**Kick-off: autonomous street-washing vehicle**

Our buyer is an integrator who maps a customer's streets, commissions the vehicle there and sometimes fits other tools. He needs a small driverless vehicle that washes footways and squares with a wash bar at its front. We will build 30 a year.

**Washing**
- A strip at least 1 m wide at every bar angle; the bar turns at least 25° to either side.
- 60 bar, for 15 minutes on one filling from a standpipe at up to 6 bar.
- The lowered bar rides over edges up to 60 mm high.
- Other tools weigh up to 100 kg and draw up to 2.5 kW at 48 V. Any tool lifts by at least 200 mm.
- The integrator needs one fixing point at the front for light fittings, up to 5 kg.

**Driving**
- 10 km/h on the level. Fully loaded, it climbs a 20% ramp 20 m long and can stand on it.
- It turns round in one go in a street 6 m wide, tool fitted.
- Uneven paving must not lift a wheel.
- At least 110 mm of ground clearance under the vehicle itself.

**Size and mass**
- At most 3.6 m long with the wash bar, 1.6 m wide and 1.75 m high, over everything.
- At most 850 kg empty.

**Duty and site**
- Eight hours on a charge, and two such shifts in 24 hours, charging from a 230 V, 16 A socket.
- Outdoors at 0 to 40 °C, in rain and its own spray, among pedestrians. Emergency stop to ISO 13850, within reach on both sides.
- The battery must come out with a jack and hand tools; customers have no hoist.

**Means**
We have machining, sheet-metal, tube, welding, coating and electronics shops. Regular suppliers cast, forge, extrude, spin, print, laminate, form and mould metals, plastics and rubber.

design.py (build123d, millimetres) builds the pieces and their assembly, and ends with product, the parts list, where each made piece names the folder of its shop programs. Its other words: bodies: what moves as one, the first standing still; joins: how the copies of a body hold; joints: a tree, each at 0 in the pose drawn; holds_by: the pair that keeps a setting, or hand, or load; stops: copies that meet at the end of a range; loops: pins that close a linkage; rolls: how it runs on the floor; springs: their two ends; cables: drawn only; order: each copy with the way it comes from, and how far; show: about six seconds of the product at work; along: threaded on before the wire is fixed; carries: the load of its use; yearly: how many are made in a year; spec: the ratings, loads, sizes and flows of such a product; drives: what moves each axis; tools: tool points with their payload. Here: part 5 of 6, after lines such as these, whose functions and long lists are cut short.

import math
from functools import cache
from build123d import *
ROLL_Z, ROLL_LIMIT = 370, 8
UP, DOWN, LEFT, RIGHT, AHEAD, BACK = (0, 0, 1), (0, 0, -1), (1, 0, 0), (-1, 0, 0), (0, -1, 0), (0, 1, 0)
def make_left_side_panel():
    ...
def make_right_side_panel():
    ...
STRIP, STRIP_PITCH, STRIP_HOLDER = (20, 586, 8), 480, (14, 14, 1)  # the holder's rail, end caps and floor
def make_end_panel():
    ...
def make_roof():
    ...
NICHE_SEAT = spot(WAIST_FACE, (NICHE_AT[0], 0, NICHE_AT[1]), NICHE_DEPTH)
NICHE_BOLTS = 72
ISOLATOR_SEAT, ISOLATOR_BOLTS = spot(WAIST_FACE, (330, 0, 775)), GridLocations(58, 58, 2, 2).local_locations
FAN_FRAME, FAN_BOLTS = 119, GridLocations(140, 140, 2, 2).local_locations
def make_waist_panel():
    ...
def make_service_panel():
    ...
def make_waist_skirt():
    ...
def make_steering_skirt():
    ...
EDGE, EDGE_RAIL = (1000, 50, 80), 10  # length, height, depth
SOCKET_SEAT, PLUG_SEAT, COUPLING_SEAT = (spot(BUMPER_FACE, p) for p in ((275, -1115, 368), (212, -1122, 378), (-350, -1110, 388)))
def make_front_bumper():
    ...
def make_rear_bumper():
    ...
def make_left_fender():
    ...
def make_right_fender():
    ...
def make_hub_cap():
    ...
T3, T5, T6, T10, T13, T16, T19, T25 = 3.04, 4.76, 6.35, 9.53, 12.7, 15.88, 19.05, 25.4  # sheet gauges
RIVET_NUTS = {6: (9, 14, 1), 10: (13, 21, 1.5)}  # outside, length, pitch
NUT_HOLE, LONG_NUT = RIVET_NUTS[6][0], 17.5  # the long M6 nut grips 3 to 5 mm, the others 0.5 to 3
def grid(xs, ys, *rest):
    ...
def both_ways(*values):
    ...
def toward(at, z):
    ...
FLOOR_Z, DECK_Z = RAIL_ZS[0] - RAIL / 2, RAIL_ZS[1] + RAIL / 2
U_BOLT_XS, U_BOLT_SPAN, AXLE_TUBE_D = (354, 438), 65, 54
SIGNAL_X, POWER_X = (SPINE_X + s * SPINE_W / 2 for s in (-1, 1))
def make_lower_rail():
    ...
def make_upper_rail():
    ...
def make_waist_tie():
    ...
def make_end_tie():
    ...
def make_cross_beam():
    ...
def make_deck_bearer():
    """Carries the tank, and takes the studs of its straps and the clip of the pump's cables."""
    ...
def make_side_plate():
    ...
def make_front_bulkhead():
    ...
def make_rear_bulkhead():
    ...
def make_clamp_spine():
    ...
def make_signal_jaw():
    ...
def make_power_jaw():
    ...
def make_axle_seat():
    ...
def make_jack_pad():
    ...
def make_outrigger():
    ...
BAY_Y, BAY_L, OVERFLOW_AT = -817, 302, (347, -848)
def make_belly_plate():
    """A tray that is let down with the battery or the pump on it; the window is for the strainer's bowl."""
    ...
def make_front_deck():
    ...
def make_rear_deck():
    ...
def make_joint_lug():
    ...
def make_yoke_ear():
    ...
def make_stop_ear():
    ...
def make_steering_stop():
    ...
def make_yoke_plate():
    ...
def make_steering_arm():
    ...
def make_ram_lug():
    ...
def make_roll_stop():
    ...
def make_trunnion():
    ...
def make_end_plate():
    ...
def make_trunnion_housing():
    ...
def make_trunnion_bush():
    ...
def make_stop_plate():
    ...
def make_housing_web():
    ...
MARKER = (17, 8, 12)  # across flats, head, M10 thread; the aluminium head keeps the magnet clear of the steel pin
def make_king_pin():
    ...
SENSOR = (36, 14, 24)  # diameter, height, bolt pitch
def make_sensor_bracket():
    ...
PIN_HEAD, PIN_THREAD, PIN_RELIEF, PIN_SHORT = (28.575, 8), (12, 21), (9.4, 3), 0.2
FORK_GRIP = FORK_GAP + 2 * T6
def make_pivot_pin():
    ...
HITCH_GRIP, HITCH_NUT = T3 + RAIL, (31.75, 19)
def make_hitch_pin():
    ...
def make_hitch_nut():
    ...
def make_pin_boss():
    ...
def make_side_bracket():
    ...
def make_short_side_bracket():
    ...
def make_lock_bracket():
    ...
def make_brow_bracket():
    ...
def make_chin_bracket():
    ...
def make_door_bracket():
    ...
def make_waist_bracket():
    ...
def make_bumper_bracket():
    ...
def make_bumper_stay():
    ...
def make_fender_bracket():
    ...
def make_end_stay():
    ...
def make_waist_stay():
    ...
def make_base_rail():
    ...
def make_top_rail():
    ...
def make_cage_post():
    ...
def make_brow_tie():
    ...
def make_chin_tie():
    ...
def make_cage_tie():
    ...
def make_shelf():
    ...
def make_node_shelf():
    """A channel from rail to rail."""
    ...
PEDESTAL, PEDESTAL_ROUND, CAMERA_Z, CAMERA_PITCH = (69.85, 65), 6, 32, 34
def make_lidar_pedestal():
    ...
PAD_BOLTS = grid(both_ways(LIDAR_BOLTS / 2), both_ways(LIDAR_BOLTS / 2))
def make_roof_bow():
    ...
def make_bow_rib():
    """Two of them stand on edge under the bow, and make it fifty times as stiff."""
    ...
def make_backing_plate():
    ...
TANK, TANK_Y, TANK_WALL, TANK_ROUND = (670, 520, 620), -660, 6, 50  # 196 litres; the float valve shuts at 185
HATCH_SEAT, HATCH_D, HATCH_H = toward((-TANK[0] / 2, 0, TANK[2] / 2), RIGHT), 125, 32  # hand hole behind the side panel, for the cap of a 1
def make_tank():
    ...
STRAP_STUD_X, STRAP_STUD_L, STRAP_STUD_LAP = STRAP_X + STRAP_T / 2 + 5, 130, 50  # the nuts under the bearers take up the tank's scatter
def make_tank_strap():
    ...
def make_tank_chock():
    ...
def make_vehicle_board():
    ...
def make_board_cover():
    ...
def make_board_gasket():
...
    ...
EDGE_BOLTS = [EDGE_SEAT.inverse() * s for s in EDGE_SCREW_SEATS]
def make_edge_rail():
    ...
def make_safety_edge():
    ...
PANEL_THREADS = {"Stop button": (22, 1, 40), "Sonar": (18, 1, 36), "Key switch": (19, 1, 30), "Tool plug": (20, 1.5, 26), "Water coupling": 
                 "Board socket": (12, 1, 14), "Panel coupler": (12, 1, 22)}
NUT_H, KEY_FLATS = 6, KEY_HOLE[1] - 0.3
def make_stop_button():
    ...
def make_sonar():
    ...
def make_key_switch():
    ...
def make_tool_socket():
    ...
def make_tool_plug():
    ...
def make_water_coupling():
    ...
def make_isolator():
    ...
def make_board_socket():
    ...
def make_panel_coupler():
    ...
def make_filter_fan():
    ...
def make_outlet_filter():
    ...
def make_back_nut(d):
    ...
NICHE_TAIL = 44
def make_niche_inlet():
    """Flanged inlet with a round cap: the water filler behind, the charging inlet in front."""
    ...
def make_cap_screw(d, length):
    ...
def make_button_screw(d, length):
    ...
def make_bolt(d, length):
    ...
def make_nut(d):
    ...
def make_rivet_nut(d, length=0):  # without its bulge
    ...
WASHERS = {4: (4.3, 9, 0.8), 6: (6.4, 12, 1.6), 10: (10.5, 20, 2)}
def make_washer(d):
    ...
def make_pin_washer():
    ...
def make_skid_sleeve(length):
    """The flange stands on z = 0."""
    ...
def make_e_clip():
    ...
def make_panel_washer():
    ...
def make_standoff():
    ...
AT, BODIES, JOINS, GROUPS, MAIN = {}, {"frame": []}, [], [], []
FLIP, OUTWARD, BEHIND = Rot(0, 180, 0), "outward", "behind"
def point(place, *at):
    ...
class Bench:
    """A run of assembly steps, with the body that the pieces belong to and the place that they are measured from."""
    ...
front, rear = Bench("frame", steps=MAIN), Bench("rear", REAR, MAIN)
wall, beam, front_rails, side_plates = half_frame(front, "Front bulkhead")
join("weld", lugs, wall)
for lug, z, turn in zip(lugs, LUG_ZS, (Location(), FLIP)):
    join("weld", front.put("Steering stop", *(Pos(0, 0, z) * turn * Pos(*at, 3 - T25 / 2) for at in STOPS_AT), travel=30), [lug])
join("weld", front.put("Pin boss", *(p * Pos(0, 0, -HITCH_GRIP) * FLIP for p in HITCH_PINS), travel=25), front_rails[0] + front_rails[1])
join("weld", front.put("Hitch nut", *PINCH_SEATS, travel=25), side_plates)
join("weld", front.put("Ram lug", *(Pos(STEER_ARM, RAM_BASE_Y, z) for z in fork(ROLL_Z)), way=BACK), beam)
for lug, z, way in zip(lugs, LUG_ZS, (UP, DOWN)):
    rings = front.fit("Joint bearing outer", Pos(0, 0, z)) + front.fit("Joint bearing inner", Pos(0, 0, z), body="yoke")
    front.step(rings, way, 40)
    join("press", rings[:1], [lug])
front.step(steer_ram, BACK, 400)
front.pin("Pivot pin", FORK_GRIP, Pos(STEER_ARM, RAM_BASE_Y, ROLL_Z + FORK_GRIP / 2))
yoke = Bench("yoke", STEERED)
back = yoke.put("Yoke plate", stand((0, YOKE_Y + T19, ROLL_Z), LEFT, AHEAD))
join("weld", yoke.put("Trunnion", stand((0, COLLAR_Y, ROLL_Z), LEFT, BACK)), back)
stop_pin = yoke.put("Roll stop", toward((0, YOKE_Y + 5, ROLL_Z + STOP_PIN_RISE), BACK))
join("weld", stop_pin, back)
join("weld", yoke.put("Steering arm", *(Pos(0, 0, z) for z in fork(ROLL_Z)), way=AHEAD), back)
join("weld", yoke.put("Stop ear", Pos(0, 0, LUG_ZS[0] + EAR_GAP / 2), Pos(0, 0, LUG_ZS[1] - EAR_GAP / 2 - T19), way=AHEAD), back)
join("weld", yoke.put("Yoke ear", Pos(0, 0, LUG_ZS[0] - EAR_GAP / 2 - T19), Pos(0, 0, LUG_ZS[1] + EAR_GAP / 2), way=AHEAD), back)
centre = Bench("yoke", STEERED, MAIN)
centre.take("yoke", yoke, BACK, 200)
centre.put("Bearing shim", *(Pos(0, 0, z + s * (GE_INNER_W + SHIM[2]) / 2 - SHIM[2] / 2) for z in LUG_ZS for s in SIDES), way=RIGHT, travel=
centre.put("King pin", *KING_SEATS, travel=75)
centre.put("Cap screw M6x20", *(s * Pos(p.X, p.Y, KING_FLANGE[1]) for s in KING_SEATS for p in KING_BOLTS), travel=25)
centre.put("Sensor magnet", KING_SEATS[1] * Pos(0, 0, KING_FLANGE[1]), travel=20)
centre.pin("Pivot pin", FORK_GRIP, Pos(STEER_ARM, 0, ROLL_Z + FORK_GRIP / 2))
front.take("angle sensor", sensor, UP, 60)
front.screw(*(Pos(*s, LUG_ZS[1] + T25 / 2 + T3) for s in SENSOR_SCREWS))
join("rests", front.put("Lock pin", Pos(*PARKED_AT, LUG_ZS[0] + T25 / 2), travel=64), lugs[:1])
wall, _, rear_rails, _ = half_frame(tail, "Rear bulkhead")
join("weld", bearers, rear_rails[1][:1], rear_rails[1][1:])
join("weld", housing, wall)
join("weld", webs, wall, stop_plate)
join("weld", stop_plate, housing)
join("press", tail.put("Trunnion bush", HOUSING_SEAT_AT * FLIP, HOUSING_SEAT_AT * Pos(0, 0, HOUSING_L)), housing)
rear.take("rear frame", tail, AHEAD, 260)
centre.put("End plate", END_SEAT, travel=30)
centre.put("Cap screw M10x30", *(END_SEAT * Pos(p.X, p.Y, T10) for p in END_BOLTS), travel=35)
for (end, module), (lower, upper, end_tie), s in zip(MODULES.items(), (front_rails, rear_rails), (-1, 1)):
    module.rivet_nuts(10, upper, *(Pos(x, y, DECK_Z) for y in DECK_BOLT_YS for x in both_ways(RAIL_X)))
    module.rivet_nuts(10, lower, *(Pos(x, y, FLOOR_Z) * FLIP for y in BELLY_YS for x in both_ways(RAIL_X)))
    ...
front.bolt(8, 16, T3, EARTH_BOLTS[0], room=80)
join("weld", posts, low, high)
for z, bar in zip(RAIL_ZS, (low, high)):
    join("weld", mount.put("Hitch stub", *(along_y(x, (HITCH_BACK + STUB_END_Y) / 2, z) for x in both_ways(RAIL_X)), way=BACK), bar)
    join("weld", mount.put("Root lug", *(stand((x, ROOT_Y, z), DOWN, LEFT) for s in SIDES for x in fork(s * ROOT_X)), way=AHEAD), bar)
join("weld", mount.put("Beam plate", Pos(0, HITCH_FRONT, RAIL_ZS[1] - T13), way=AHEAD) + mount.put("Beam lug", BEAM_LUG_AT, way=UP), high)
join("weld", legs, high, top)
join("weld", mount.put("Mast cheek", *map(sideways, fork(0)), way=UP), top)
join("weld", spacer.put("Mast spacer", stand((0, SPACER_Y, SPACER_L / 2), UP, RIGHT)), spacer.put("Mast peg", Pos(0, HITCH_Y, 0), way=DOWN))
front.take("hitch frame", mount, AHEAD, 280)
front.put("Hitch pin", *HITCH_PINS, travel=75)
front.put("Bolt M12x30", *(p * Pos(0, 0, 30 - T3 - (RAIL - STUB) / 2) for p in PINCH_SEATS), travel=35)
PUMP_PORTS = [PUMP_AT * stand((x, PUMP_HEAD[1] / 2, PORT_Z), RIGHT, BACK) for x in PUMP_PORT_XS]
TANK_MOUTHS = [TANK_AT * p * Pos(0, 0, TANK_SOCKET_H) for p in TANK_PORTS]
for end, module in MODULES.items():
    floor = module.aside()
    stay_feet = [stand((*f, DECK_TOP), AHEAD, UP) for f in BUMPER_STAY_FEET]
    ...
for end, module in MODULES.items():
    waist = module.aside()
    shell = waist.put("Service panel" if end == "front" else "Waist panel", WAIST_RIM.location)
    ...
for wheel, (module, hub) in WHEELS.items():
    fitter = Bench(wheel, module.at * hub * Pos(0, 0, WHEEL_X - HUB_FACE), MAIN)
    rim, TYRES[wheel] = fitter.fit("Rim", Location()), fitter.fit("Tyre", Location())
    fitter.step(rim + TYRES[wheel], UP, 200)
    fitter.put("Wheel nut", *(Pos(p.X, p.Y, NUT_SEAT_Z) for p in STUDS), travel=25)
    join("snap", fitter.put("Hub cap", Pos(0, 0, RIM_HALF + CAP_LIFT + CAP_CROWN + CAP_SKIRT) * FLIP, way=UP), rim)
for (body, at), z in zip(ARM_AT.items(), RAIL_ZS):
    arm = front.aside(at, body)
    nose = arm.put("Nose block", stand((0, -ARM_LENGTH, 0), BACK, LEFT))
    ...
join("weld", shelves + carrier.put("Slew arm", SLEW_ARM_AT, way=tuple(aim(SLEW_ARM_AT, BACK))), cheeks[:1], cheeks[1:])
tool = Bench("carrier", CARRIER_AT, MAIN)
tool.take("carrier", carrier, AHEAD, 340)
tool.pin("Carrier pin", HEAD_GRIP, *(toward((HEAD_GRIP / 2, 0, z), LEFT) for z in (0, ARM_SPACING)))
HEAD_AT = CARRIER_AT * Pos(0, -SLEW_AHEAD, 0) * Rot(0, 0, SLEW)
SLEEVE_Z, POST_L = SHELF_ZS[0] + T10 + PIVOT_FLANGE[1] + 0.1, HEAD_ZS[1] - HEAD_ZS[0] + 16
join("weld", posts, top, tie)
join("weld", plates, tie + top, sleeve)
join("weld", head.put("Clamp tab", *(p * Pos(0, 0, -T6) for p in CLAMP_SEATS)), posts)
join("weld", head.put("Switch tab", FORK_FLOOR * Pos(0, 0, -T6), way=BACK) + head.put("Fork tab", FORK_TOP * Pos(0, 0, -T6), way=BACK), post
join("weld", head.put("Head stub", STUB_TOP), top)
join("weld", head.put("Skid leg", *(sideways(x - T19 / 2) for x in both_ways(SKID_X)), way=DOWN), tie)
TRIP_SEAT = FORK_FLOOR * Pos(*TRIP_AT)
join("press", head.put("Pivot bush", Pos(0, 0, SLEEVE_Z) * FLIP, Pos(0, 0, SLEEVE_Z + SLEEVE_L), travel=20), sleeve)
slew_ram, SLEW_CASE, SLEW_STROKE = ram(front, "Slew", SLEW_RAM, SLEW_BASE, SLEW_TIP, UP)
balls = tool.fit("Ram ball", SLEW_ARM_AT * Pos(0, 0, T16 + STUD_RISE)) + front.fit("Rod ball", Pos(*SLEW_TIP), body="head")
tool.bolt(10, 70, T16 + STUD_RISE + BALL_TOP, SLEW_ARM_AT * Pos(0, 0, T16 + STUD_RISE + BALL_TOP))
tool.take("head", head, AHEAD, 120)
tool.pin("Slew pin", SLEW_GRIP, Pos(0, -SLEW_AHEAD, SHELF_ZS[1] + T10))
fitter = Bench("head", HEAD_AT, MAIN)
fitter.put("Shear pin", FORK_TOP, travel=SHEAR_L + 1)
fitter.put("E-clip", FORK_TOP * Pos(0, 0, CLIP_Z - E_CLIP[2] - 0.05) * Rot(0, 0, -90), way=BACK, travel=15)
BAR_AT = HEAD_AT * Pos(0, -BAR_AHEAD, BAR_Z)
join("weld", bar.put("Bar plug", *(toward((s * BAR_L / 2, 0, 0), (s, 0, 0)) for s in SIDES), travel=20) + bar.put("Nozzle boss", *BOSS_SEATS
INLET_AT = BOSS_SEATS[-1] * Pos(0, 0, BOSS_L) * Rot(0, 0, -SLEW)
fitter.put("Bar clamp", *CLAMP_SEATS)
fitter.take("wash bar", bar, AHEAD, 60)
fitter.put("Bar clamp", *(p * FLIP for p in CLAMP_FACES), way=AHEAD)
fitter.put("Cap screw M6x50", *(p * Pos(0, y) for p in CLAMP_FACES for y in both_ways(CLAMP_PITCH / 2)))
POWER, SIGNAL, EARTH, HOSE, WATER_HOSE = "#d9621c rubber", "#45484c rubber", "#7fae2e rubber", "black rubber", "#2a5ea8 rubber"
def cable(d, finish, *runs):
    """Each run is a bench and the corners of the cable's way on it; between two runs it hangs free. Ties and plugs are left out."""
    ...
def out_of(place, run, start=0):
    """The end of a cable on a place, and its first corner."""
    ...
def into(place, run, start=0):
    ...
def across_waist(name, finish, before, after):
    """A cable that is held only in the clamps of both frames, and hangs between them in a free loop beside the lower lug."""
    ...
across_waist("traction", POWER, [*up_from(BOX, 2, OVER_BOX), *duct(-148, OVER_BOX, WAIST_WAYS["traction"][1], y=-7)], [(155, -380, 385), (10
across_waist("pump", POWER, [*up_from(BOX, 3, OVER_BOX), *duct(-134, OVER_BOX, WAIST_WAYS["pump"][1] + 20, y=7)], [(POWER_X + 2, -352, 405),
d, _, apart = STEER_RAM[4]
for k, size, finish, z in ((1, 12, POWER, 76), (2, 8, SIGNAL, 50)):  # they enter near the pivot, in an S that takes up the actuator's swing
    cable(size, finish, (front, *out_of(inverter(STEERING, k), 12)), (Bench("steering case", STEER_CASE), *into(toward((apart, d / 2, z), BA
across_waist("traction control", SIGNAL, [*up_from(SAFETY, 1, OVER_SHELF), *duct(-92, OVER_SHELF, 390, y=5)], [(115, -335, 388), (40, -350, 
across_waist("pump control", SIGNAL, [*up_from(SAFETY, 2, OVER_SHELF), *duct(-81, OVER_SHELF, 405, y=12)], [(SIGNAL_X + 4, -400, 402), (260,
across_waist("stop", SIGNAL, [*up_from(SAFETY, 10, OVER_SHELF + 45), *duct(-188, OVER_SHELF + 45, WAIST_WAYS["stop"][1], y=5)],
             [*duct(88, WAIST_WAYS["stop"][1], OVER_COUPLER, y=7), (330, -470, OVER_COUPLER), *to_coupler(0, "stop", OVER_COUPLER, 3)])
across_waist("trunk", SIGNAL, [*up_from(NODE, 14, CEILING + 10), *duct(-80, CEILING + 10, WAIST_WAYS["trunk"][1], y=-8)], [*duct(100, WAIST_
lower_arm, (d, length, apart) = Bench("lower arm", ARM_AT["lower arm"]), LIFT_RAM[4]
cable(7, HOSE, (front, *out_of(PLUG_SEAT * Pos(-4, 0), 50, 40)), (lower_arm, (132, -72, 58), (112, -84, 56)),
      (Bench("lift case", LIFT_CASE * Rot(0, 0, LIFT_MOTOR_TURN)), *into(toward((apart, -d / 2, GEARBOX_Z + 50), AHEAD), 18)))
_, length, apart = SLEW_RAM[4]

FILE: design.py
# The leads of slew actuator and trip switch leave the lower arm beside its nose pin, where lifting does not draw on them
cable(7, HOSE, (front, *out_of(PLUG_SEAT * Pos(4, 0), 50, 40)),
      (lower_arm, (140, -90, 42), (112, -135, 21), (70, -198, 21), (-20, -198, 21), (-66, -268, 21), (-66, -328, 21), (-54, -328, 90)),
      (Bench("slew case", SLEW_CASE), *into(Pos(apart, 0, GEARBOX_Z + length + 6), 12)))
cable(3, HOSE, (front, *out_of(PLUG_SEAT * Pos(0, -5), 50, 40)), (lower_arm, (140, -90, 35), (114, -142, 19), (72, -205, 19), (-16, -205, 19), (-45, -250, 19), (-78, -292, 0)),
      (Bench("head", HEAD_AT * TRIP_SEAT), (-15, 22, -TRIP_L - 13), *into(FLIP, 13, TRIP_L)))
cable(19, WATER_HOSE, (rear, *out_of(NICHE_SEAT * FLIP, 74, NICHE_TAIL), (-315, -384, 860), (-230, -274, 950), *into(TANK_MOUTHS[1], 82, 32)))
cable(19, WATER_HOSE, (rear, *out_of(TANK_MOUTHS[3], 84, 32), (*OVERFLOW_AT, TANK_MOUTHS[3].position.Z + 116), (*OVERFLOW_AT, FLOOR_Z - 20)))  # vent and overflow, open below
cable(19, WATER_HOSE, (rear, *out_of(TANK_MOUTHS[0] * toward((0, 0, VALVE_DROP), BACK), 60, VALVE_TAIL), *into(PUMP_PORTS[0], 60, 82)))
across_waist("water", HOSE, [*out_of(COUPLING_SEAT * FLIP, 25, PANEL_THREADS["Water coupling"][2]), (-358, -980, 392), (-360, -760, 420), (-360, -560, 420), (-250, -500, 495), (-185, -430, 480), (-POWER_X - 2, -345, 437)],
             [(POWER_X + 2, -345, 437), (225, -440, 455), *into(PUMP_PORTS[1], 60, 82)])
BAR_HOSE_SAG = [(-310, -1420, 175), (-300, -1440, 168)]  # the hose stays slack under pressure, with the bar lifted and its inlet slewed ahead
cable(16, HOSE, (front, *out_of(COUPLING_SEAT, 70, 42)), (Bench("carrier"), *BAR_HOSE_SAG),
      (Bench("head", BAR_AT * INLET_AT), *into(toward((0, 0, ELBOW_Z), BACK), 20, ELBOW_L)))


# ================================================================ the pieces
ORANGE, GREY, BLACK, FRAME_PAINT, BARE = "#e4672b paint", "#7d8484 paint", "#0b0b0d paint", "#2e3032 paint", "aluminium"
STEEL, SHEET_ALU, TUBE_ALU, STAINLESS = "structural steel S355", "aluminium 5052-H32", "aluminium 6063-T6", "stainless steel 304"


def made(material, finish, *names):
    return {name: {"folder": name.lower().replace(" ", "_"), "material": material, "finish": finish} for name in names}


def thread(male, d, pitch, start, end):
    return {"male": male, "d": d, "pitch": pitch, "from": list(start), "to": list(end)}


def tapped(d, pitch, depth, places, z=0):
    return [thread(False, d, pitch, (x, y, z), (x, y, z + depth)) for x, y in places]


def threaded_pin(name, grip):
    (d, length), shoulder = PIN_THREAD, PIN_SHORT - grip
    return {name: {**made("alloy steel 42CrMo4", "zinc steel", name)[name], "threads": [thread(True, d, 1.75, (0, 0, shoulder - PIN_RELIEF[1]), (0, 0, shoulder - length))]}}


def bought(name, finish, grams, material=None, threads=None):
    return {"bought": name, "finish": finish, "grams": grams, **({"material": material} if material else {}), **({"threads": threads} if threads else {})}


def boxed(name, sold_as, finish, grams):
    return {name: bought(f"{sold_as}, IP67", finish, grams, "aluminium", None if name in DECK_UNITS else tapped(6, 1, BLIND, unit_bolts(name)))}


def panel(name, sold_as, finish, grams, material="PA6"):
    d, pitch, length = PANEL_THREADS[name]
    return {name: bought(sold_as, finish, grams, material, [thread(True, d, pitch, (0, 0, 0), (0, 0, -length))]),
            f"Back nut M{d}": bought(f"panel nut M{d} x {pitch}", "brass", d // 2, "brass", [thread(False, d, pitch, (0, 0, 0), (0, 0, NUT_H))])}


def foam_strip(width, thickness, grams):
    return bought(f"self-adhesive closed-cell EPDM foam strip {width} x {thickness:.0f}", "black rubber", grams, "foam")


def screwed_in(size):
    return [thread(True, *size, (0, 0, 0), (0, 0, -12))]


AXLE = "differential drive axle 25:1 with 48 V 1.65 kW 3,500 rpm brushless motor, encoder and 20 N m spring brake"
WHEEL, GE40 = "wheel 16 x 6.50-8, 10 ply, rated 450 kg, on a steel rim", "maintenance-free spherical plain bearing GE40UK-2RS"
STEER_UNIT = "ball screw linear actuator 48 V 600 W, 10 kN, 225 stroke, with encoder, brake and hand release"
LIFT_UNIT = f"self-locking linear actuator 24 V 300 W, 6 kN, {LIFT_RAM[1]} stroke, with potentiometer and end switches"
STRUT_UNIT = f"coil-over strut, {FLOAT_TRAVEL} travel, 8 kN on its stops, with dust tube and compression spring 11 N/mm, free length {SPRING_FREE}"
SLEW_UNIT = f"self-locking linear actuator 24 V 200 W, 3 kN, 6 kN at rest, {SLEW_RAM[1]} stroke, with ball ends, potentiometer and end switches"
PUMP_UNIT = "plunger pump 11 L/min 70 bar with unloader and 48 V 1.5 kW motor"
LIDAR_UNIT, DOME_UNIT, CAMERA_UNIT, AMBER_UNIT = "32-beam lidar 12 V 12 W", "dome lidar 12 V 8 W", "stereo camera 12 V 4 W", "amber LED flasher 12 V 6 W"
STRIP_UNIT, HATCH_UNIT = "LED light strip 12 V 6 W in its holder", f"EPDM end cap for {HATCH_D} pipe with worm-drive hose clamp, 0.6 bar"
EDGE_UNIT = "pressure-sensitive safety edge 50 x 80 x 1000 on its rail, two opening contacts 12 V, IP67"
NICHE_THREADS = tapped(5, 0.8, 11, grid(both_ways(NICHE_BOLTS / 2), both_ways(NICHE_BOLTS / 2)))
FILTER_THREADS = tapped(5, 0.8, 11, [tuple(p.position)[:2] for p in FAN_BOLTS])
LAMP_THREADS = [thread(False, 4, 0.7, point(p, 0, 0, 0), point(p, 0, 0, 7)) for p in LAMP_BOLTS]
NOZZLE_THREAD = [thread(False, G14, G14_PITCH, (0, 0, -NOZZLE_SEAT), (0, 0, 0))]

PIECES = {
    **made("ASA", ORANGE, "Left side panel", "Right side panel", "Left fender", "Right fender"),
    **made("ASA", BLACK, "End panel", "Roof"),
    **made("ASA", GREY, "Waist panel", "Service panel", "Waist skirt", "Steering skirt", "Front bumper", "Rear bumper"),
    **made("PA12", GREY, "Board cover"),
    **made("aluminium 3003-H14", GREY, "Hub cap"),
    **made(STEEL, FRAME_PAINT, "Lower rail", "Upper rail", "Waist tie", "End tie", "Cross beam", "Side plate", "Front bulkhead", "Rear bulkhead", "Axle seat", "Outrigger",
           "Deck bearer", "Steering stop", "Hitch nut", "Pin boss",
           "Joint lug", "Ram lug", "Yoke ear", "Stop ear", "Yoke plate", "Steering arm", "Roll stop", "Trunnion", "Trunnion housing", "Stop plate", "Housing web",
           "Hitch beam", "Hitch stub", "Hitch post", "Mast leg", "Mast top", "Mast cheek", "Root lug", "Root block", "Nose block", "Arm tube", "Arm bar", "Arm tie", "Lift lug",
           "Slew arm", "Head stub", "Jack pad", "Fork tab", "Skid leg", "Beam plate", "Beam lug",
           "Carrier cheek", "Carrier shelf", "Slew sleeve", "Head plate", "Head top", "Head post", "Head tie", "Clamp tab", "Belly plate"),
    "Switch tab": {**made(STEEL, FRAME_PAINT, "Switch tab")["Switch tab"], "threads": tapped(*TRIP_THREAD, T6, [TRIP_AT])},
    **made(STEEL, ORANGE, "Mast spacer", "Mast peg"),
    **made("mild steel S235", "zinc steel", "End plate", "Sensor bracket", "Lock bracket", "End stay", "Waist stay", "Bumper stay"),
    **made("alloy steel 42CrMo4", "zinc steel", "King pin"),
    **threaded_pin("Pivot pin", FORK_GRIP),
    **threaded_pin("Hitch pin", HITCH_GRIP),
    **threaded_pin("Carrier pin", HEAD_GRIP),
    **threaded_pin("Slew pin", SLEW_GRIP),
    **made("brass C360", "brass", "Shear pin"),
    **made("phosphor bronze", "bronze", "Trunnion bush"),
    **made("acetal (POM)", "black plastic", "Pivot bush", "Clamp spine", "Signal jaw", "Power jaw"),
    **made("HDPE", "black plastic", "Skid"),
    **made("rubber EPDM", "black rubber", "Board gasket"),
    **made(TUBE_ALU, BLACK, "Base rail", "Top rail", "Cage post", "Brow tie", "Chin tie", "Cage tie"),
    **made(SHEET_ALU, BARE, "Shelf", "Node shelf", "Backing plate", "Roof bow", "Bow rib", "Tank chock",
           "Side bracket", "Short side bracket", "Brow bracket", "Chin bracket", "Door bracket", "Waist bracket", "Bumper bracket", "Fender bracket"),
    **made(SHEET_ALU, BLACK, "Front deck", "Rear deck"),
    **made("aluminium 6061-T6", "black anodised aluminium", "Lidar pedestal"),
    **made("aluminium 6061-T6", BARE, "Bar clamp"),
    **made(STAINLESS, "stainless steel", "Spray tube", "Bar plug", "Nozzle boss", "Tank strap"),
    **made("HDPE", "white plastic", "Tank"),
    **made("FR4", "green plastic", "Vehicle board"),

    "Axle housing": bought(AXLE, BLACK, 25000, "steel"),
    "Traction motor": bought(AXLE, BARE, 11000, "aluminium"),
    "Motor brake": bought(AXLE, BLACK, 3200, "steel"),
    "Wheel bearing": bought(AXLE, "steel", 200, "steel"),
    "Axle seal": bought(AXLE, "black rubber", 25, "rubber NBR"),
    "Half shaft": bought(AXLE, "steel", 4800, "steel", [thread(True, 12, STUD_PITCH, (p.X, p.Y, 0), (p.X, p.Y, STUD_L)) for p in STUDS]),
    "Wheel nut": bought("wheel nut M12 x 1.5, 60 degree cone seat, class 10", "zinc steel", 20, "steel", tapped(12, STUD_PITCH, WHEEL_NUT[1], [(0, 0)])),
    "U-bolt": bought("U-bolt M10 for 54 mm tube", "zinc steel", 135, "steel", [thread(True, 10, 1.5, (0, y, U_BOLT_TIP - 30), (0, y, U_BOLT_TIP)) for y in both_ways(U_BOLT_SPAN / 2)]),
    "Rim": bought(WHEEL, GREY, 3600, "steel"),
    "Tyre": bought(WHEEL, "black rubber", 5200, "rubber NR"),
    "Joint bearing outer": bought(GE40, "steel", 160, "steel"),
    "Joint bearing inner": bought(GE40, "steel", 150, "steel"),
    "Bearing shim": bought("shim ring DIN 988 40 x 50 x 1", "steel", 6, "steel"),
    "Grease nipple": bought("grease nipple DIN 71412 M6", "zinc steel", 3, "steel", [thread(True, 6, 1, (0, 0, 0), (0, 0, -5.5))]),
    "Lock pin": bought("ball-lock pin 16 x 50 with knob", "stainless steel", 170, "stainless steel 420"),
    "Angle sensor": bought("two-channel absolute magnetic angle sensor 12 V", "black plastic", 60, "aluminium", tapped(4, 0.7, -9, grid([0], both_ways(SENSOR[2] / 2)))),
    "Sensor magnet": bought("screw-in position marker M10, with its magnet", BARE, 10, "aluminium", [thread(True, 10, 1.5, (0, 0, 0), (0, 0, -MARKER[2]))]),
    "Steering actuator": bought(STEER_UNIT, FRAME_PAINT, 11500, "aluminium"),
    "Steering rod": bought(STEER_UNIT, "chrome", 2200, "steel"),
    "Lift actuator": bought(LIFT_UNIT, FRAME_PAINT, 4200, "aluminium"),
    "Lift rod": bought(LIFT_UNIT, "chrome", 650, "steel", [thread(True, *ROD_THREAD[:2], (0, 0, 0), (0, 0, ROD_THREAD[2]))]),
    "Float rod": bought(STRUT_UNIT, BLACK, 700, "steel"),
    "Float tube": bought(STRUT_UNIT, FRAME_PAINT, 1600, "steel", tapped(*ROD_THREAD[:2], -ROD_THREAD[2] - 2, [(0, 0)], STRUT_JOINT)),
    "Float spring": bought(STRUT_UNIT, BLACK, 1050, "spring steel"),
    "Ram ball": bought(SLEW_UNIT, "stainless steel", 60, "stainless steel 420"),
    "Slew actuator": bought(SLEW_UNIT, BLACK, 3300, "aluminium"),
    "Slew rod": bought(SLEW_UNIT, "chrome", 550, "steel"),
    "Rod ball": bought(SLEW_UNIT, "stainless steel", 40, "stainless steel 420"),
    "Trip switch": bought("flush inductive proximity switch M18 12 V, 12 mm range, IP69", "nickel", 45, "brass", [thread(True, *TRIP_THREAD, (0, 0, 0), (0, 0, -TRIP_L))]),
    "Battery": bought("heated LiFePO4 battery pack 51.2 V 230 Ah with protection board, thermistors and fuse, IP67", "#30507c paint", 97000, "steel", tapped(10, 1.5, 20, BATTERY_BOLTS)),
    **boxed("Inverter", "brushless motor inverter 48 V 120 A with brake output and CAN", BARE, 1900),
    **boxed("Distribution box", "power distribution box 48 V 250 A with fuses, precharge and two contactors", "black plastic", 6500),
    **boxed("Charger", "battery charger 230 V to 58 V 3.3 kW with its own fan, CAN, mains-present contacts, mains fuse and earth stud", BARE, 5600),
    **boxed("Converter", "DC converter 48 V to 24 V 25 A and 12 V 40 A with fused outputs, two enable inputs and off-delay", BARE, 2000),
    **boxed("Tool driver", "twin DC motor driver 24 V 2 x 20 A with CAN and safety input", BLACK, 700),
    **boxed("Computer", "perception computer 12 V 120 W with inertial unit and a fan on its heat sink", BLACK, 4800),
    **boxed("Safety controller", "two-channel safety controller 12 V with radio stop receiver and its whip aerial", "#e8c020 plastic", 700),
    **boxed("Modem", "cellular modem with satellite and tag receivers 12 V 8 W", BLACK, 450),
    **boxed("Sensor node", "Ethernet switch and CAN input-output node 12 V 15 A", BLACK, 1300),
    "Rubber mount": bought("rubber mount 30 x 20, M6 stud and socket", "black rubber", 35, None, [thread(True, 6, 1, (0, 0, MOUNT[1]), (0, 0, MOUNT[1] + 10)), *tapped(6, 1, 12, [(0, 0)])]),
    "Grommet": bought("grommet for a 46 mm hole", "black rubber", 8, "rubber EPDM"),
    "Bow grommet": bought("grommet for a 36 mm hole in 5 mm plate", "black rubber", 6, "rubber EPDM"),
    "Blanking plug": bought("blind grommet for a 22 mm hole", "black rubber", 4, "rubber EPDM"),
    "Deck seal": foam_strip(*DECK_SEAL, 290),
    "Left side seal": foam_strip(SIDE_SEAL[0], sum(SIDE_SEAL[1:]), 220),
    "Right side seal": foam_strip(SIDE_SEAL[0], sum(SIDE_SEAL[1:]), 220),
    "Brow seal": foam_strip(BROW_SEAL[0], sum(BROW_SEAL[1:]), 30),
    "Eave seal": foam_strip(EAVE_SEAL[0], sum(EAVE_SEAL[1:]), 25),
    "Battery seal": foam_strip(*BATTERY_SEAL, 40),
    "Cable clip": bought("rubber-lined cable clamp DIN 3016, 22 x 15", "black rubber", 14, STAINLESS),
    "Pump": bought(PUMP_UNIT, BARE, 24500, "aluminium", tapped(6, 1, 13, PUMP_FEET) +
                   [thread(False, *size, (x, PUMP_HEAD[1] / 2, PORT_Z), (x, PUMP_HEAD[1] / 2 - 16, PORT_Z)) for x, size in zip(PUMP_PORT_XS, (G34, G38))]),
    "Strainer": bought("inlet strainer G3/4, 80 mesh, with flush and drain cock", "black plastic", 220, "PP", screwed_in(G34)),
    "Water valve": bought("normally closed solenoid valve G3/8 100 bar 12 V 18 W", "brass", 650, "brass", screwed_in(G38)),
    "Shut-off valve": bought("angle ball valve G3/4 with hose tail", "brass", 300, "brass", screwed_in(G34)),
    "Filler tail": bought("hose tail G3/4 x 19", "brass", 90, "brass", screwed_in(G34)),
    "Level sensor": bought("ultrasonic level sensor G3/4 12 V", "black plastic", 80, "PP", screwed_in(G34)),
    "Strap stud": bought("threaded rod M10 x 130, A2", "stainless steel", 65, STAINLESS, [thread(True, 10, 1.5, (0, 0, 0), (0, 0, -STRAP_STUD_L))]),
    "Tank socket": bought("spin-weld socket G3/4", "white plastic", 15, "HDPE", [thread(False, *G34, (0, 0, -TANK_WALL), (0, 0, TANK_SOCKET_H))]),
    "Inlet socket": bought("long spin-weld socket G3/4", "white plastic", 18, "HDPE", [thread(False, *G34, (0, 0, -INLET_DEPTH), (0, 0, TANK_SOCKET_H))]),
    "Float valve": bought("compact float valve G3/4, 10 bar", "white plastic", 110, "PP", screwed_in(G34)),
    "Breather": bought("two-way tank breather G3/4, opens at 10 mbar", "black plastic", 45, "PP", screwed_in(G34)),
    "Hatch cap": bought(HATCH_UNIT, "black rubber", 170, "rubber EPDM"),
    "Hatch band": bought(HATCH_UNIT, "stainless steel", 45, STAINLESS),
    "Nozzle": bought("flat fan nozzle G1/4, 110 degrees, size 0067", "stainless steel", 18, STAINLESS, NOZZLE_THREAD),
    "Inlet swivel": bought("swivel elbow G1/4 with hose ferrule", "stainless steel", 110, STAINLESS, NOZZLE_THREAD),
    "Water filler": bought("flanged water filler 10 bar with check valve and cap", GREY, 420, "aluminium", NICHE_THREADS),
    "Charging inlet": bought("flanged charging inlet 230 V 16 A with plug-present contact, cap and IP67 back shell", GREY, 420, "aluminium", NICHE_THREADS),
    "Roof lidar": bought(LIDAR_UNIT, BARE, 950, "aluminium", tapped(6, 1, 12, PAD_BOLTS)),
    "Lidar window": bought(LIDAR_UNIT, "black plastic", 50, "PC"),
    "Camera": bought(CAMERA_UNIT, BARE, 420, "aluminium", tapped(6, 1, 12, grid(both_ways(CAMERA_PITCH / 2), [0]))),
    "Camera glass": bought(CAMERA_UNIT, "#1c1012 plastic", 15, "glass"),
    "Aerial": bought("satellite and cellular aerial", "black plastic", 200, "aluminium", tapped(6, 1, 11, PAD_BOLTS)),
    "Dome lidar": bought(DOME_UNIT, "#d6d6d2 paint", 780, "aluminium"),
    "Lidar dome": bought(DOME_UNIT, "black plastic", 60, "PC"),
    "Amber lamp": bought(AMBER_UNIT, "black plastic", 45, "aluminium"),
    "Amber lens": bought(AMBER_UNIT, "#ffa21e plastic", 20, "PC"),
    "Strip holder": bought(STRIP_UNIT, "black plastic", 70, "PC"),
    "Light strip": bought(STRIP_UNIT, "white plastic", 150, "aluminium", tapped(4, 0.7, 7, grid([0], both_ways(STRIP_PITCH / 2)))),
    "Head lamp": bought("white LED lamp 12 V 10 W", "white plastic", 90, "aluminium", LAMP_THREADS),
    "Tail lamp": bought("red LED lamp 12 V 4 W", "#b81a14 plastic", 90, "aluminium", LAMP_THREADS),
    "Edge rail": bought(EDGE_UNIT, BARE, 700, "aluminium", [thread(False, 6, 1, point(p, 0, 0, 0), point(p, 0, 0, EDGE_RAIL - 1)) for p in EDGE_BOLTS]),
    "Safety edge": bought(EDGE_UNIT, "black rubber", 800, "foam"),
    **panel("Stop button", "emergency stop button 22 mm, two channels, IP67 front and back", "#b8241c plastic", 70),
    **panel("Sonar", "flush-mounted ultrasonic sensor M18 12 V, 12 degree beam", BARE, 50),
    **panel("Key switch", "two-pole key switch 19 mm double-D, 12 V, IP67 front and back, with two keys", "chrome", 60, "brass"),
    "Tool socket": bought("capped tool socket 48 V 63 A, 75 mm flange with gasket, IP67", "#d8452f plastic", 260, "PA6"),
    "Isolator": bought("flange-mounted battery isolator 60 V 275 A, lockable, IP67 with terminal boots", "#b8241c plastic", 380, "PA6-GF30", tapped(5, 0.8, 11, [tuple(p.position)[:2] for p in ISOLATOR_BOLTS])),
    **panel("Panel coupler", "keyed bulkhead coupler M12, 8 poles, IP67", "nickel", 22, "brass"),
    **panel("Board socket", "keyed panel socket M12, IP67, with its lead and latching plug", "nickel", 18, "brass"),
    "Filter fan": bought("filter fan 120 mm 12 V 6 W, 60 m3/h, IP55", "#7d8484 plastic", 520, "PC", FILTER_THREADS),
    "Outlet filter": bought("outlet filter 120 mm, IP55", "#7d8484 plastic", 220, "PC", FILTER_THREADS),
    **panel("Tool plug", "round panel connector M20, 12 poles 20 A, with its plug", "black plastic", 70),
    **panel("Water coupling", "bulkhead quick coupling M20 x 1.5, 8 mm bore, 100 bar", "stainless steel", 190, STAINLESS),
    **{f"Rivet nut M{d}": bought(f"flush rivet nut M{d}", "zinc steel", d * d // 8, "steel", tapped(d, pitch, -length, [(0, 0)])) for d, (_, length, pitch) in RIVET_NUTS.items()},
    "Rivet nut M6 long": bought("flush rivet nut M6, grip 3 to 5", "zinc steel", 5, "steel", tapped(6, 1, -LONG_NUT, [(0, 0)])),
    "Standoff": {"bought": "STANDOFF M3x10"},
    "Skid sleeve": bought("flanged compression limiter for M10, 14 x 14", "zinc steel", 11, "steel"),
    "Toe sleeve": bought("flanged compression limiter for M10, 14 x 30", "zinc steel", 19, "steel"),
    "Pin washer": {"bought": "ISO7089 M12"},
    **{f"Washer M{d}": {"bought": f"ISO7089 M{d}"} for d in WASHERS},
    "E-clip": {"bought": f"DIN6799 {E_CLIP[0]}"},
    "Panel washer": bought("large washer ISO 7093 M6", "blackened steel", 3, "steel"),
    **{f"Screw {size}": {"bought": f"ISO7380 {size}", "finish": "blackened steel"} for size in ("M3x6", "M4x10", "M4x16", "M5x12", "M6x12", "M6x16", "M6x20", "M6x25", "M6x30")},
    **{f"Cap screw {size}": {"bought": f"ISO4762 {size}"} for size in ("M6x16", "M6x20", "M6x50", "M6x80", "M6x110", "M10x20", "M10x25", "M10x30")},
    **{f"Bolt {size}": {"bought": f"ISO4017 {size}"} for size in ("M8x16", "M8x20", "M8x55", "M10x16", "M10x50", "M10x65", "M10x70", "M12x30")},
    **{f"Lock nut {size}": {"bought": f"ISO10511 {size}"} for size in ("M4", "M6", "M8", "M10", "M12")},
}

if __name__ == "__main__":
    assembly = Compound(children=[
        *[place * piece for piece in [make_left_side_panel()] for place in AT["Left side panel"]],  # Left side panel
        *[place * piece for piece in [make_right_side_panel()] for place in AT["Right side panel"]],  # Right side panel
        *[place * piece for piece in [make_left_fender()] for place in AT["Left fender"]],  # Left fender
        *[place * piece for piece in [make_right_fender()] for place in AT["Right fender"]],  # Right fender
        *[place * piece for piece in [make_end_panel()] for place in AT["End panel"]],  # End panel
        *[place * piece for piece in [make_roof()] for place in AT["Roof"]],  # Roof
        *[place * piece for piece in [make_waist_panel()] for place in AT["Waist panel"]],  # Waist panel
        *[place * piece for piece in [make_service_panel()] for place in AT["Service panel"]],  # Service panel
        *[place * piece for piece in [make_waist_skirt()] for place in AT["Waist skirt"]],  # Waist skirt
        *[place * piece for piece in [make_steering_skirt()] for place in AT["Steering skirt"]],  # Steering skirt
        *[place * piece for piece in [make_front_bumper()] for place in AT["Front bumper"]],  # Front bumper
        *[place * piece for piece in [make_rear_bumper()] for place in AT["Rear bumper"]],  # Rear bumper
        *[place * piece for piece in [make_hub_cap()] for place in AT["Hub cap"]],  # Hub cap
        *[place * piece for piece in [make_lower_rail()] for place in AT["Lower rail"]],  # Lower rail
        *[place * piece for piece in [make_upper_rail()] for place in AT["Upper rail"]],  # Upper rail
        *[place * piece for piece in [make_waist_tie()] for place in AT["Waist tie"]],  # Waist tie
        *[place * piece for piece in [make_end_tie()] for place in AT["End tie"]],  # End tie
        *[place * piece for piece in [make_cross_beam()] for place in AT["Cross beam"]],  # Cross beam
        *[place * piece for piece in [make_side_plate()] for place in AT["Side plate"]],  # Side plate
        *[place * piece for piece in [make_front_bulkhead()] for place in AT["Front bulkhead"]],  # Front bulkhead
        *[place * piece for piece in [make_rear_bulkhead()] for place in AT["Rear bulkhead"]],  # Rear bulkhead
        *[place * piece for piece in [make_axle_seat()] for place in AT["Axle seat"]],  # Axle seat
        *[place * piece for piece in [make_outrigger()] for place in AT["Outrigger"]],  # Outrigger
        *[place * piece for piece in [make_jack_pad()] for place in AT["Jack pad"]],  # Jack pad
        *[place * piece for piece in [make_deck_bearer()] for place in AT["Deck bearer"]],  # Deck bearer
        *[place * piece for piece in [make_steering_stop()] for place in AT["Steering stop"]],  # Steering stop
        *[place * piece for piece in [make_hitch_nut()] for place in AT["Hitch nut"]],  # Hitch nut
        *[place * piece for piece in [make_pin_boss()] for place in AT["Pin boss"]],  # Pin boss
        *[place * piece for piece in [make_joint_lug()] for place in AT["Joint lug"]],  # Joint lug
        *[place * piece for piece in [make_ram_lug()] for place in AT["Ram lug"]],  # Ram lug
        *[place * piece for piece in [make_yoke_ear()] for place in AT["Yoke ear"]],  # Yoke ear
        *[place * piece for piece in [make_stop_ear()] for place in AT["Stop ear"]],  # Stop ear
        *[place * piece for piece in [make_yoke_plate()] for place in AT["Yoke plate"]],  # Yoke plate
        *[place * piece for piece in [make_steering_arm()] for place in AT["Steering arm"]],  # Steering arm
        *[place * piece for piece in [make_roll_stop()] for place in AT["Roll stop"]],  # Roll stop
        *[place * piece for piece in [make_trunnion()] for place in AT["Trunnion"]],  # Trunnion
        *[place * piece for piece in [make_trunnion_housing()] for place in AT["Trunnion housing"]],  # Trunnion housing
        *[place * piece for piece in [make_stop_plate()] for place in AT["Stop plate"]],  # Stop plate
        *[place * piece for piece in [make_housing_web()] for place in AT["Housing web"]],  # Housing web
        *[place * piece for piece in [make_hitch_beam()] for place in AT["Hitch beam"]],  # Hitch beam
        *[place * piece for piece in [make_hitch_stub()] for place in AT["Hitch stub"]],  # Hitch stub
        *[place * piece for piece in [make_hitch_post()] for place in AT["Hitch post"]],  # Hitch post

        *[place * piece for piece in [make_mast_leg()] for place in AT["Mast leg"]],  # Mast leg
        *[place * piece for piece in [make_mast_top()] for place in AT["Mast top"]],  # Mast top
        *[place * piece for piece in [make_mast_cheek()] for place in AT["Mast cheek"]],  # Mast cheek
        *[place * piece for piece in [make_root_lug()] for place in AT["Root lug"]],  # Root lug
        *[place * piece for piece in [make_fork_tab()] for place in AT["Fork tab"]],  # Fork tab
        *[place * piece for piece in [make_switch_tab()] for place in AT["Switch tab"]],  # Switch tab
        *[place * piece for piece in [make_shear_pin()] for place in AT["Shear pin"]],  # Shear pin
        *[place * piece for piece in [make_beam_plate()] for place in AT["Beam plate"]],  # Beam plate
        *[place * piece for piece in [make_beam_lug()] for place in AT["Beam lug"]],  # Beam lug
        *[place * piece for piece in [make_root_block()] for place in AT["Root block"]],  # Root block
        *[place * piece for piece in [make_nose_block()] for place in AT["Nose block"]],  # Nose block
        *[place * piece for piece in [make_arm_tube()] for place in AT["Arm tube"]],  # Arm tube
        *[place * piece for piece in [make_arm_bar()] for place in AT["Arm bar"]],  # Arm bar
        *[place * piece for piece in [make_arm_tie()] for place in AT["Arm tie"]],  # Arm tie
        *[place * piece for piece in [make_lift_lug()] for place in AT["Lift lug"]],  # Lift lug
        *[place * piece for piece in [make_carrier_cheek()] for place in AT["Carrier cheek"]],  # Carrier cheek
        *[place * piece for piece in [make_carrier_shelf()] for place in AT["Carrier shelf"]],  # Carrier shelf
        *[place * piece for piece in [make_slew_arm()] for place in AT["Slew arm"]],  # Slew arm
        *[place * piece for piece in [make_head_stub()] for place in AT["Head stub"]],  # Head stub
        *[place * piece for piece in [make_skid()] for place in AT["Skid"]],  # Skid
        *[place * piece for piece in [make_skid_leg()] for place in AT["Skid leg"]],  # Skid leg
        *[place * piece for piece in [make_slew_sleeve()] for place in AT["Slew sleeve"]],  # Slew sleeve
        *[place * piece for piece in [make_head_plate()] for place in AT["Head plate"]],  # Head plate
        *[place * piece for piece in [make_head_top()] for place in AT["Head top"]],  # Head top
        *[place * piece for piece in [make_head_post()] for place in AT["Head post"]],  # Head post
        *[place * piece for piece in [make_head_tie()] for place in AT["Head tie"]],  # Head tie
        *[place * piece for piece in [make_clamp_tab()] for place in AT["Clamp tab"]],  # Clamp tab
        *[place * piece for piece in [make_belly_plate()] for place in AT["Belly plate"]],  # Belly plate
        *[place * piece for piece in [make_mast_spacer()] for place in AT["Mast spacer"]],  # Mast spacer
        *[place * piece for piece in [make_mast_peg()] for place in AT["Mast peg"]],  # Mast peg
        *[place * piece for piece in [make_end_plate()] for place in AT["End plate"]],  # End plate
        *[place * piece for piece in [make_sensor_bracket()] for place in AT["Sensor bracket"]],  # Sensor bracket
        *[place * piece for piece in [make_lock_bracket()] for place in AT["Lock bracket"]],  # Lock bracket
        *[place * piece for piece in [make_end_stay()] for place in AT["End stay"]],  # End stay
        *[place * piece for piece in [make_waist_stay()] for place in AT["Waist stay"]],  # Waist stay
        *[place * piece for piece in [make_bumper_stay()] for place in AT["Bumper stay"]],  # Bumper stay
        *[place * piece for piece in [make_king_pin()] for place in AT["King pin"]],  # King pin
        *[place * piece for piece in [make_pivot_pin()] for place in AT["Pivot pin"]],  # Pivot pin
        *[place * piece for piece in [make_hitch_pin()] for place in AT["Hitch pin"]],  # Hitch pin
        *[place * piece for piece in [make_carrier_pin()] for place in AT["Carrier pin"]],  # Carrier pin
        *[place * piece for piece in [make_slew_pin()] for place in AT["Slew pin"]],  # Slew pin
        *[place * piece for piece in [make_trunnion_bush()] for place in AT["Trunnion bush"]],  # Trunnion bush
        *[place * piece for piece in [make_pivot_bush()] for place in AT["Pivot bush"]],  # Pivot bush
        *[place * piece for piece in [make_clamp_spine()] for place in AT["Clamp spine"]],  # Clamp spine
        *[place * piece for piece in [make_signal_jaw()] for place in AT["Signal jaw"]],  # Signal jaw
        *[place * piece for piece in [make_power_jaw()] for place in AT["Power jaw"]],  # Power jaw
        *[place * piece for piece in [make_board_gasket()] for place in AT["Board gasket"]],  # Board gasket
        *[place * piece for piece in [make_base_rail()] for place in AT["Base rail"]],  # Base rail
        *[place * piece for piece in [make_top_rail()] for place in AT["Top rail"]],  # Top rail
        *[place * piece for piece in [make_cage_post()] for place in AT["Cage post"]],  # Cage post
        *[place * piece for piece in [make_brow_tie()] for place in AT["Brow tie"]],  # Brow tie
        *[place * piece for piece in [make_chin_tie()] for place in AT["Chin tie"]],  # Chin tie
        *[place * piece for piece in [make_cage_tie()] for place in AT["Cage tie"]],  # Cage tie
        *[place * piece for piece in [make_shelf()] for place in AT["Shelf"]],  # Shelf
        *[place * piece for piece in [make_node_shelf()] for place in AT["Node shelf"]],  # Node shelf
        *[place * piece for piece in [make_backing_plate()] for place in AT["Backing plate"]],  # Backing plate
        *[place * piece for piece in [make_roof_bow()] for place in AT["Roof bow"]],  # Roof bow
        *[place * piece for piece in [make_bow_rib()] for place in AT["Bow rib"]],  # Bow rib
        *[place * piece for piece in [make_board_cover()] for place in AT["Board cover"]],  # Board cover
        *[place * piece for piece in [make_tank_chock()] for place in AT["Tank chock"]],  # Tank chock
        *[place * piece for piece in [make_side_bracket()] for place in AT["Side bracket"]],  # Side bracket
        *[place * piece for piece in [make_short_side_bracket()] for place in AT["Short side bracket"]],  # Short side bracket
        *[place * piece for piece in [make_brow_bracket()] for place in AT["Brow bracket"]],  # Brow bracket
        *[place * piece for piece in [make_chin_bracket()] for place in AT["Chin bracket"]],  # Chin bracket
        *[place * piece for piece in [make_door_bracket()] for place in AT["Door bracket"]],  # Door bracket
        *[place * piece for piece in [make_waist_bracket()] for place in AT["Waist bracket"]],  # Waist bracket
        *[place * piece for piece in [make_bumper_bracket()] for place in AT["Bumper bracket"]],  # Bumper bracket
        *[place * piece for piece in [make_fender_bracket()] for place in AT["Fender bracket"]],  # Fender bracket
        *[place * piece for piece in [make_front_deck()] for place in AT["Front deck"]],  # Front deck
        *[place * piece for piece in [make_rear_deck()] for place in AT["Rear deck"]],  # Rear deck
        *[place * piece for piece in [make_lidar_pedestal()] for place in AT["Lidar pedestal"]],  # Lidar pedestal
        *[place * piece for piece in [make_bar_clamp()] for place in AT["Bar clamp"]],  # Bar clamp
        *[place * piece for piece in [make_spray_tube()] for place in AT["Spray tube"]],  # Spray tube
        *[place * piece for piece in [make_bar_plug()] for place in AT["Bar plug"]],  # Bar plug
        *[place * piece for piece in [make_nozzle_boss()] for place in AT["Nozzle boss"]],  # Nozzle boss
        *[place * piece for piece in [make_tank_strap()] for place in AT["Tank strap"]],  # Tank strap
        *[place * piece for piece in [make_tank()] for place in AT["Tank"]],  # Tank
        *[place * piece for piece in [make_vehicle_board()] for place in AT["Vehicle board"]],  # Vehicle board
        *[place * piece for piece in [make_axle_housing()] for place in AT["Axle housing"]],  # Axle housing
        *[place * piece for piece in [make_traction_motor()] for place in AT["Traction motor"]],  # Traction motor
        *[place * piece for piece in [make_motor_brake()] for place in AT["Motor brake"]],  # Motor brake
        *[place * piece for piece in [make_wheel_bearing()] for place in AT["Wheel bearing"]],  # Wheel bearing
        *[place * piece for piece in [make_axle_seal()] for place in AT["Axle seal"]],  # Axle seal
        *[place * piece for piece in [make_half_shaft()] for place in AT["Half shaft"]],  # Half shaft
        *[place * piece for piece in [make_u_bolt()] for place in AT["U-bolt"]],  # U-bolt
        *[place * piece for piece in [make_rim()] for place in AT["Rim"]],  # Rim
        *[place * piece for piece in [make_tyre()] for place in AT["Tyre"]],  # Tyre
        *[place * piece for piece in [make_wheel_nut()] for place in AT["Wheel nut"]],  # Wheel nut
        *[place * piece for piece in [make_joint_bearing_outer()] for place in AT["Joint bearing outer"]],  # Joint bearing outer
        *[place * piece for piece in [make_joint_bearing_inner()] for place in AT["Joint bearing inner"]],  # Joint bearing inner
        *[place * piece for piece in [make_bearing_shim()] for place in AT["Bearing shim"]],  # Bearing shim
        *[place * piece for piece in [make_grease_nipple()] for place in AT["Grease nipple"]],  # Grease nipple
        *[place * piece for piece in [make_lock_pin()] for place in AT["Lock pin"]],  # Lock pin
        *[place * piece for piece in [make_angle_sensor()] for place in AT["Angle sensor"]],  # Angle sensor
        *[place * piece for piece in [make_magnet()] for place in AT["Sensor magnet"]],  # Sensor magnet
        *[place * piece for piece in [make_steering_actuator()] for place in AT["Steering actuator"]],  # Steering actuator
        *[place * piece for piece in [make_steering_rod()] for place in AT["Steering rod"]],  # Steering rod
        *[place * piece for piece in [make_lift_actuator()] for place in AT["Lift actuator"]],  # Lift actuator
        *[place * piece for piece in [make_lift_rod()] for place in AT["Lift rod"]],  # Lift rod
        *[place * piece for piece in [make_float_spring()] for place in AT["Float spring"]],  # Float spring
        *[place * piece for piece in [make_float_rod()] for place in AT["Float rod"]],  # Float rod
        *[place * piece for piece in [make_float_tube()] for place in AT["Float tube"]],  # Float tube
        *[place * piece for piece in [make_slew_actuator()] for place in AT["Slew actuator"]],  # Slew actuator
        *[place * piece for piece in [make_slew_rod()] for place in AT["Slew rod"]],  # Slew rod
        *[place * piece for piece in [make_rod_ball()] for place in AT["Rod ball"]],  # Rod ball
        *[place * piece for piece in [make_trip_switch()] for place in AT["Trip switch"]],  # Trip switch
        *[place * piece for piece in [make_ram_ball()] for place in AT["Ram ball"]],  # Ram ball
        *[place * piece for piece in [make_battery()] for place in AT["Battery"]],  # Battery
        *[place * piece for piece in [make_unit("Inverter", fins=10)] for place in AT["Inverter"]],  # Inverter
        *[place * piece for piece in [make_unit("Distribution box")] for place in AT["Distribution box"]],  # Distribution box
        *[place * piece for piece in [make_unit("Charger", fins=16, fan=80)] for place in AT["Charger"]],  # Charger
        *[place * piece for piece in [make_unit("Converter", fins=10)] for place in AT["Converter"]],  # Converter
        *[place * piece for piece in [make_unit("Tool driver")] for place in AT["Tool driver"]],  # Tool driver
        *[place * piece for piece in [make_unit("Computer", fins=16, fan=92)] for place in AT["Computer"]],  # Computer
        *[place * piece for piece in [make_unit("Safety controller", whip=85)] for place in AT["Safety controller"]],  # Safety controller
        *[place * piece for piece in [make_unit("Modem")] for place in AT["Modem"]],  # Modem
        *[place * piece for piece in [make_unit("Sensor node")] for place in AT["Sensor node"]],  # Sensor node
        *[place * piece for piece in [make_rubber_mount()] for place in AT["Rubber mount"]],  # Rubber mount
        *[place * piece for piece in [make_grommet()] for place in AT["Grommet"]],  # Grommet
        *[place * piece for piece in [make_bow_grommet()] for place in AT["Bow grommet"]],  # Bow grommet
        *[place * piece for piece in [make_blanking_plug()] for place in AT["Blanking plug"]],  # Blanking plug
        *[place * piece for piece in [make_deck_seal()] for place in AT["Deck seal"]],  # Deck seal
        *[place * piece for piece in [make_left_side_seal()] for place in AT["Left side seal"]],  # Left side seal
        *[place * piece for piece in [make_right_side_seal()] for place in AT["Right side seal"]],  # Right side seal
        *[place * piece for piece in [make_brow_seal()] for place in AT["Brow seal"]],  # Brow seal
        *[place * piece for piece in [make_eave_seal()] for place in AT["Eave seal"]],  # Eave seal
        *[place * piece for piece in [make_battery_seal()] for place in AT["Battery seal"]],  # Battery seal
        *[place * piece for piece in [make_cable_clip()] for place in AT["Cable clip"]],  # Cable clip
        *[place * piece for piece in [make_pump()] for place in AT["Pump"]],  # Pump
        *[place * piece for piece in [make_strainer()] for place in AT["Strainer"]],  # Strainer
        *[place * piece for piece in [make_water_valve()] for place in AT["Water valve"]],  # Water valve
        *[place * piece for piece in [make_shut_off_valve()] for place in AT["Shut-off valve"]],  # Shut-off valve
        *[place * piece for piece in [make_filler_tail()] for place in AT["Filler tail"]],  # Filler tail
        *[place * piece for piece in [make_level_sensor()] for place in AT["Level sensor"]],  # Level sensor
        *[place * piece for piece in [make_strap_stud()] for place in AT["Strap stud"]],  # Strap stud
        *[place * piece for piece in [make_tank_socket()] for place in AT["Tank socket"]],  # Tank socket
        *[place * piece for piece in [make_tank_socket(INLET_DEPTH)] for place in AT["Inlet socket"]],  # Inlet socket
        *[place * piece for piece in [make_float_valve()] for place in AT["Float valve"]],  # Float valve
        *[place * piece for piece in [make_breather()] for place in AT["Breather"]],  # Breather
        *[place * piece for piece in [make_hatch_cap()] for place in AT["Hatch cap"]],  # Hatch cap
        *[place * piece for piece in [make_hatch_band()] for place in AT["Hatch band"]],  # Hatch band
        *[place * piece for piece in [make_nozzle()] for place in AT["Nozzle"]],  # Nozzle
        *[place * piece for piece in [make_inlet_swivel()] for place in AT["Inlet swivel"]],  # Inlet swivel
        *[place * piece for piece in [make_niche_inlet()] for place in AT["Water filler"]],  # Water filler
        *[place * piece for piece in [make_niche_inlet()] for place in AT["Charging inlet"]],  # Charging inlet
        *[place * piece for piece in [make_roof_lidar()] for place in AT["Roof lidar"]],  # Roof lidar
        *[place * piece for piece in [make_lidar_window()] for place in AT["Lidar window"]],  # Lidar window
        *[place * piece for piece in [make_camera()] for place in AT["Camera"]],  # Camera
        *[place * piece for piece in [make_camera_glass()] for place in AT["Camera glass"]],  # Camera glass
        *[place * piece for piece in [make_aerial()] for place in AT["Aerial"]],  # Aerial
        *[place * piece for piece in [make_dome_lidar()] for place in AT["Dome lidar"]],  # Dome lidar
        *[place * piece for piece in [make_lidar_dome()] for place in AT["Lidar dome"]],  # Lidar dome
        *[place * piece for piece in [make_amber_lamp()] for place in AT["Amber lamp"]],  # Amber lamp
        *[place * piece for piece in [make_amber_lens()] for place in AT["Amber lens"]],  # Amber lens
        *[place * piece for piece in [make_light_strip()] for place in AT["Light strip"]],  # Light strip
        *[place * piece for piece in [make_strip_holder()] for place in AT["Strip holder"]],  # Strip holder
        *[place * piece for piece in [make_bumper_lamp()] for place in AT["Head lamp"]],  # Head lamp
        *[place * piece for piece in [make_bumper_lamp()] for place in AT["Tail lamp"]],  # Tail lamp
        *[place * piece for piece in [make_edge_rail()] for place in AT["Edge rail"]],  # Edge rail
        *[place * piece for piece in [make_safety_edge()] for place in AT["Safety edge"]],  # Safety edge
        *[place * piece for piece in [make_stop_button()] for place in AT["Stop button"]],  # Stop button
        *[place * piece for piece in [make_back_nut(22)] for place in AT["Back nut M22"]],  # Back nut M22
        *[place * piece for piece in [make_sonar()] for place in AT["Sonar"]],  # Sonar
        *[place * piece for piece in [make_back_nut(18)] for place in AT["Back nut M18"]],  # Back nut M18
        *[place * piece for piece in [make_key_switch()] for place in AT["Key switch"]],  # Key switch
        *[place * piece for piece in [make_back_nut(19)] for place in AT["Back nut M19"]],  # Back nut M19
        *[place * piece for piece in [make_tool_socket()] for place in AT["Tool socket"]],  # Tool socket
        *[place * piece for piece in [make_tool_plug()] for place in AT["Tool plug"]],  # Tool plug
        *[place * piece for piece in [make_back_nut(20)] for place in AT["Back nut M20"]],  # Back nut M20
        *[place * piece for piece in [make_water_coupling()] for place in AT["Water coupling"]],  # Water coupling
        *[place * piece for piece in [make_isolator()] for place in AT["Isolator"]],  # Isolator
        *[place * piece for piece in [make_board_socket()] for place in AT["Board socket"]],  # Board socket
        *[place * piece for piece in [make_back_nut(12)] for place in AT["Back nut M12"]],  # Back nut M12
        *[place * piece for piece in [make_filter_fan()] for place in AT["Filter fan"]],  # Filter fan
        *[place * piece for piece in [make_outlet_filter()] for place in AT["Outlet filter"]],  # Outlet filter
        *[place * piece for piece in [make_panel_coupler()] for place in AT["Panel coupler"]],  # Panel coupler
        *[place * piece for piece in [make_rivet_nut(6)] for place in AT["Rivet nut M6"]],  # Rivet nut M6
        *[place * piece for piece in [make_rivet_nut(6, LONG_NUT)] for place in AT["Rivet nut M6 long"]],  # Rivet nut M6 long
        *[place * piece for piece in [make_rivet_nut(10)] for place in AT["Rivet nut M10"]],  # Rivet nut M10
        *[place * piece for piece in [make_standoff()] for place in AT["Standoff"]],  # Standoff
        *[place * piece for piece in [make_pin_washer()] for place in AT["Pin washer"]],  # Pin washer
        *[place * piece for piece in [make_washer(4)] for place in AT["Washer M4"]],  # Washer M4
        *[place * piece for piece in [make_washer(6)] for place in AT["Washer M6"]],  # Washer M6
        *[place * piece for piece in [make_washer(10)] for place in AT["Washer M10"]],  # Washer M10
        *[place * piece for piece in [make_e_clip()] for place in AT["E-clip"]],  # E-clip
        *[place * piece for piece in [make_skid_sleeve(SKID_CHEEK)] for place in AT["Skid sleeve"]],  # Skid sleeve
        *[place * piece for piece in [make_skid_sleeve(TOE_T)] for place in AT["Toe sleeve"]],  # Toe sleeve
        *[place * piece for piece in [make_panel_washer()] for place in AT["Panel washer"]],  # Panel washer
        *[place * piece for piece in [make_button_screw(3, 6)] for place in AT["Screw M3x6"]],  # Screw M3x6
        *[place * piece for piece in [make_button_screw(4, 10)] for place in AT["Screw M4x10"]],  # Screw M4x10
        *[place * piece for piece in [make_button_screw(4, 16)] for place in AT["Screw M4x16"]],  # Screw M4x16
        *[place * piece for piece in [make_button_screw(5, 12)] for place in AT["Screw M5x12"]],  # Screw M5x12
        *[place * piece for piece in [make_button_screw(6, 12)] for place in AT["Screw M6x12"]],  # Screw M6x12
        *[place * piece for piece in [make_button_screw(6, 16)] for place in AT["Screw M6x16"]],  # Screw M6x16
        *[place * piece for piece in [make_button_screw(6, 20)] for place in AT["Screw M6x20"]],  # Screw M6x20
        *[place * piece for piece in [make_button_screw(6, 25)] for place in AT["Screw M6x25"]],  # Screw M6x25
        *[place * piece for piece in [make_button_screw(6, 30)] for place in AT["Screw M6x30"]],  # Screw M6x30
        *[place * piece for piece in [make_cap_screw(6, 16)] for place in AT["Cap screw M6x16"]],  # Cap screw M6x16
        *[place * piece for piece in [make_cap_screw(6, 20)] for place in AT["Cap screw M6x20"]],  # Cap screw M6x20
        *[place * piece for piece in [make_cap_screw(6, 50)] for place in AT["Cap screw M6x50"]],  # Cap screw M6x50
        *[place * piece for piece in [make_cap_screw(6, 80)] for place in AT["Cap screw M6x80"]],  # Cap screw M6x80
        *[place * piece for piece in [make_cap_screw(6, 110)] for place in AT["Cap screw M6x110"]],  # Cap screw M6x110
        *[place * piece for piece in [make_cap_screw(10, 20)] for place in AT["Cap screw M10x20"]],  # Cap screw M10x20
        *[place * piece for piece in [make_cap_screw(10, 25)] for place in AT["Cap screw M10x25"]],  # Cap screw M10x25
        *[place * piece for piece in [make_cap_screw(10, 30)] for place in AT["Cap screw M10x30"]],  # Cap screw M10x30
        *[place * piece for piece in [make_bolt(8, 16)] for place in AT["Bolt M8x16"]],  # Bolt M8x16
        *[place * piece for piece in [make_bolt(8, 20)] for place in AT["Bolt M8x20"]],  # Bolt M8x20
        *[place * piece for piece in [make_bolt(8, 55)] for place in AT["Bolt M8x55"]],  # Bolt M8x55
        *[place * piece for piece in [make_bolt(10, 16)] for place in AT["Bolt M10x16"]],  # Bolt M10x16
        *[place * piece for piece in [make_bolt(10, 50)] for place in AT["Bolt M10x50"]],  # Bolt M10x50
        *[place * piece for piece in [make_bolt(10, 65)] for place in AT["Bolt M10x65"]],  # Bolt M10x65
        *[place * piece for piece in [make_bolt(10, 70)] for place in AT["Bolt M10x70"]],  # Bolt M10x70
        *[place * piece for piece in [make_bolt(12, 30)] for place in AT["Bolt M12x30"]],  # Bolt M12x30
        *[place * piece for piece in [make_nut(4)] for place in AT["Lock nut M4"]],  # Lock nut M4
        *[place * piece for piece in [make_nut(6)] for place in AT["Lock nut M6"]],  # Lock nut M6
        *[place * piece for piece in [make_nut(8)] for place in AT["Lock nut M8"]],  # Lock nut M8
        *[place * piece for piece in [make_nut(10)] for place in AT["Lock nut M10"]],  # Lock nut M10
        *[place * piece for piece in [make_nut(12)] for place in AT["Lock nut M12"]],  # Lock nut M12
    ])

WAIST = [0, 0, ROLL_Z]
SLEW_AT = point(HEAD_AT, 0, 0, SLEEVE_Z + SLEEVE_L / 2)
product = {
    "name": "Street-washing robot",
    "yearly": 30,
    "pieces": PIECES,
    "bodies": BODIES,
    "joins": JOINS,
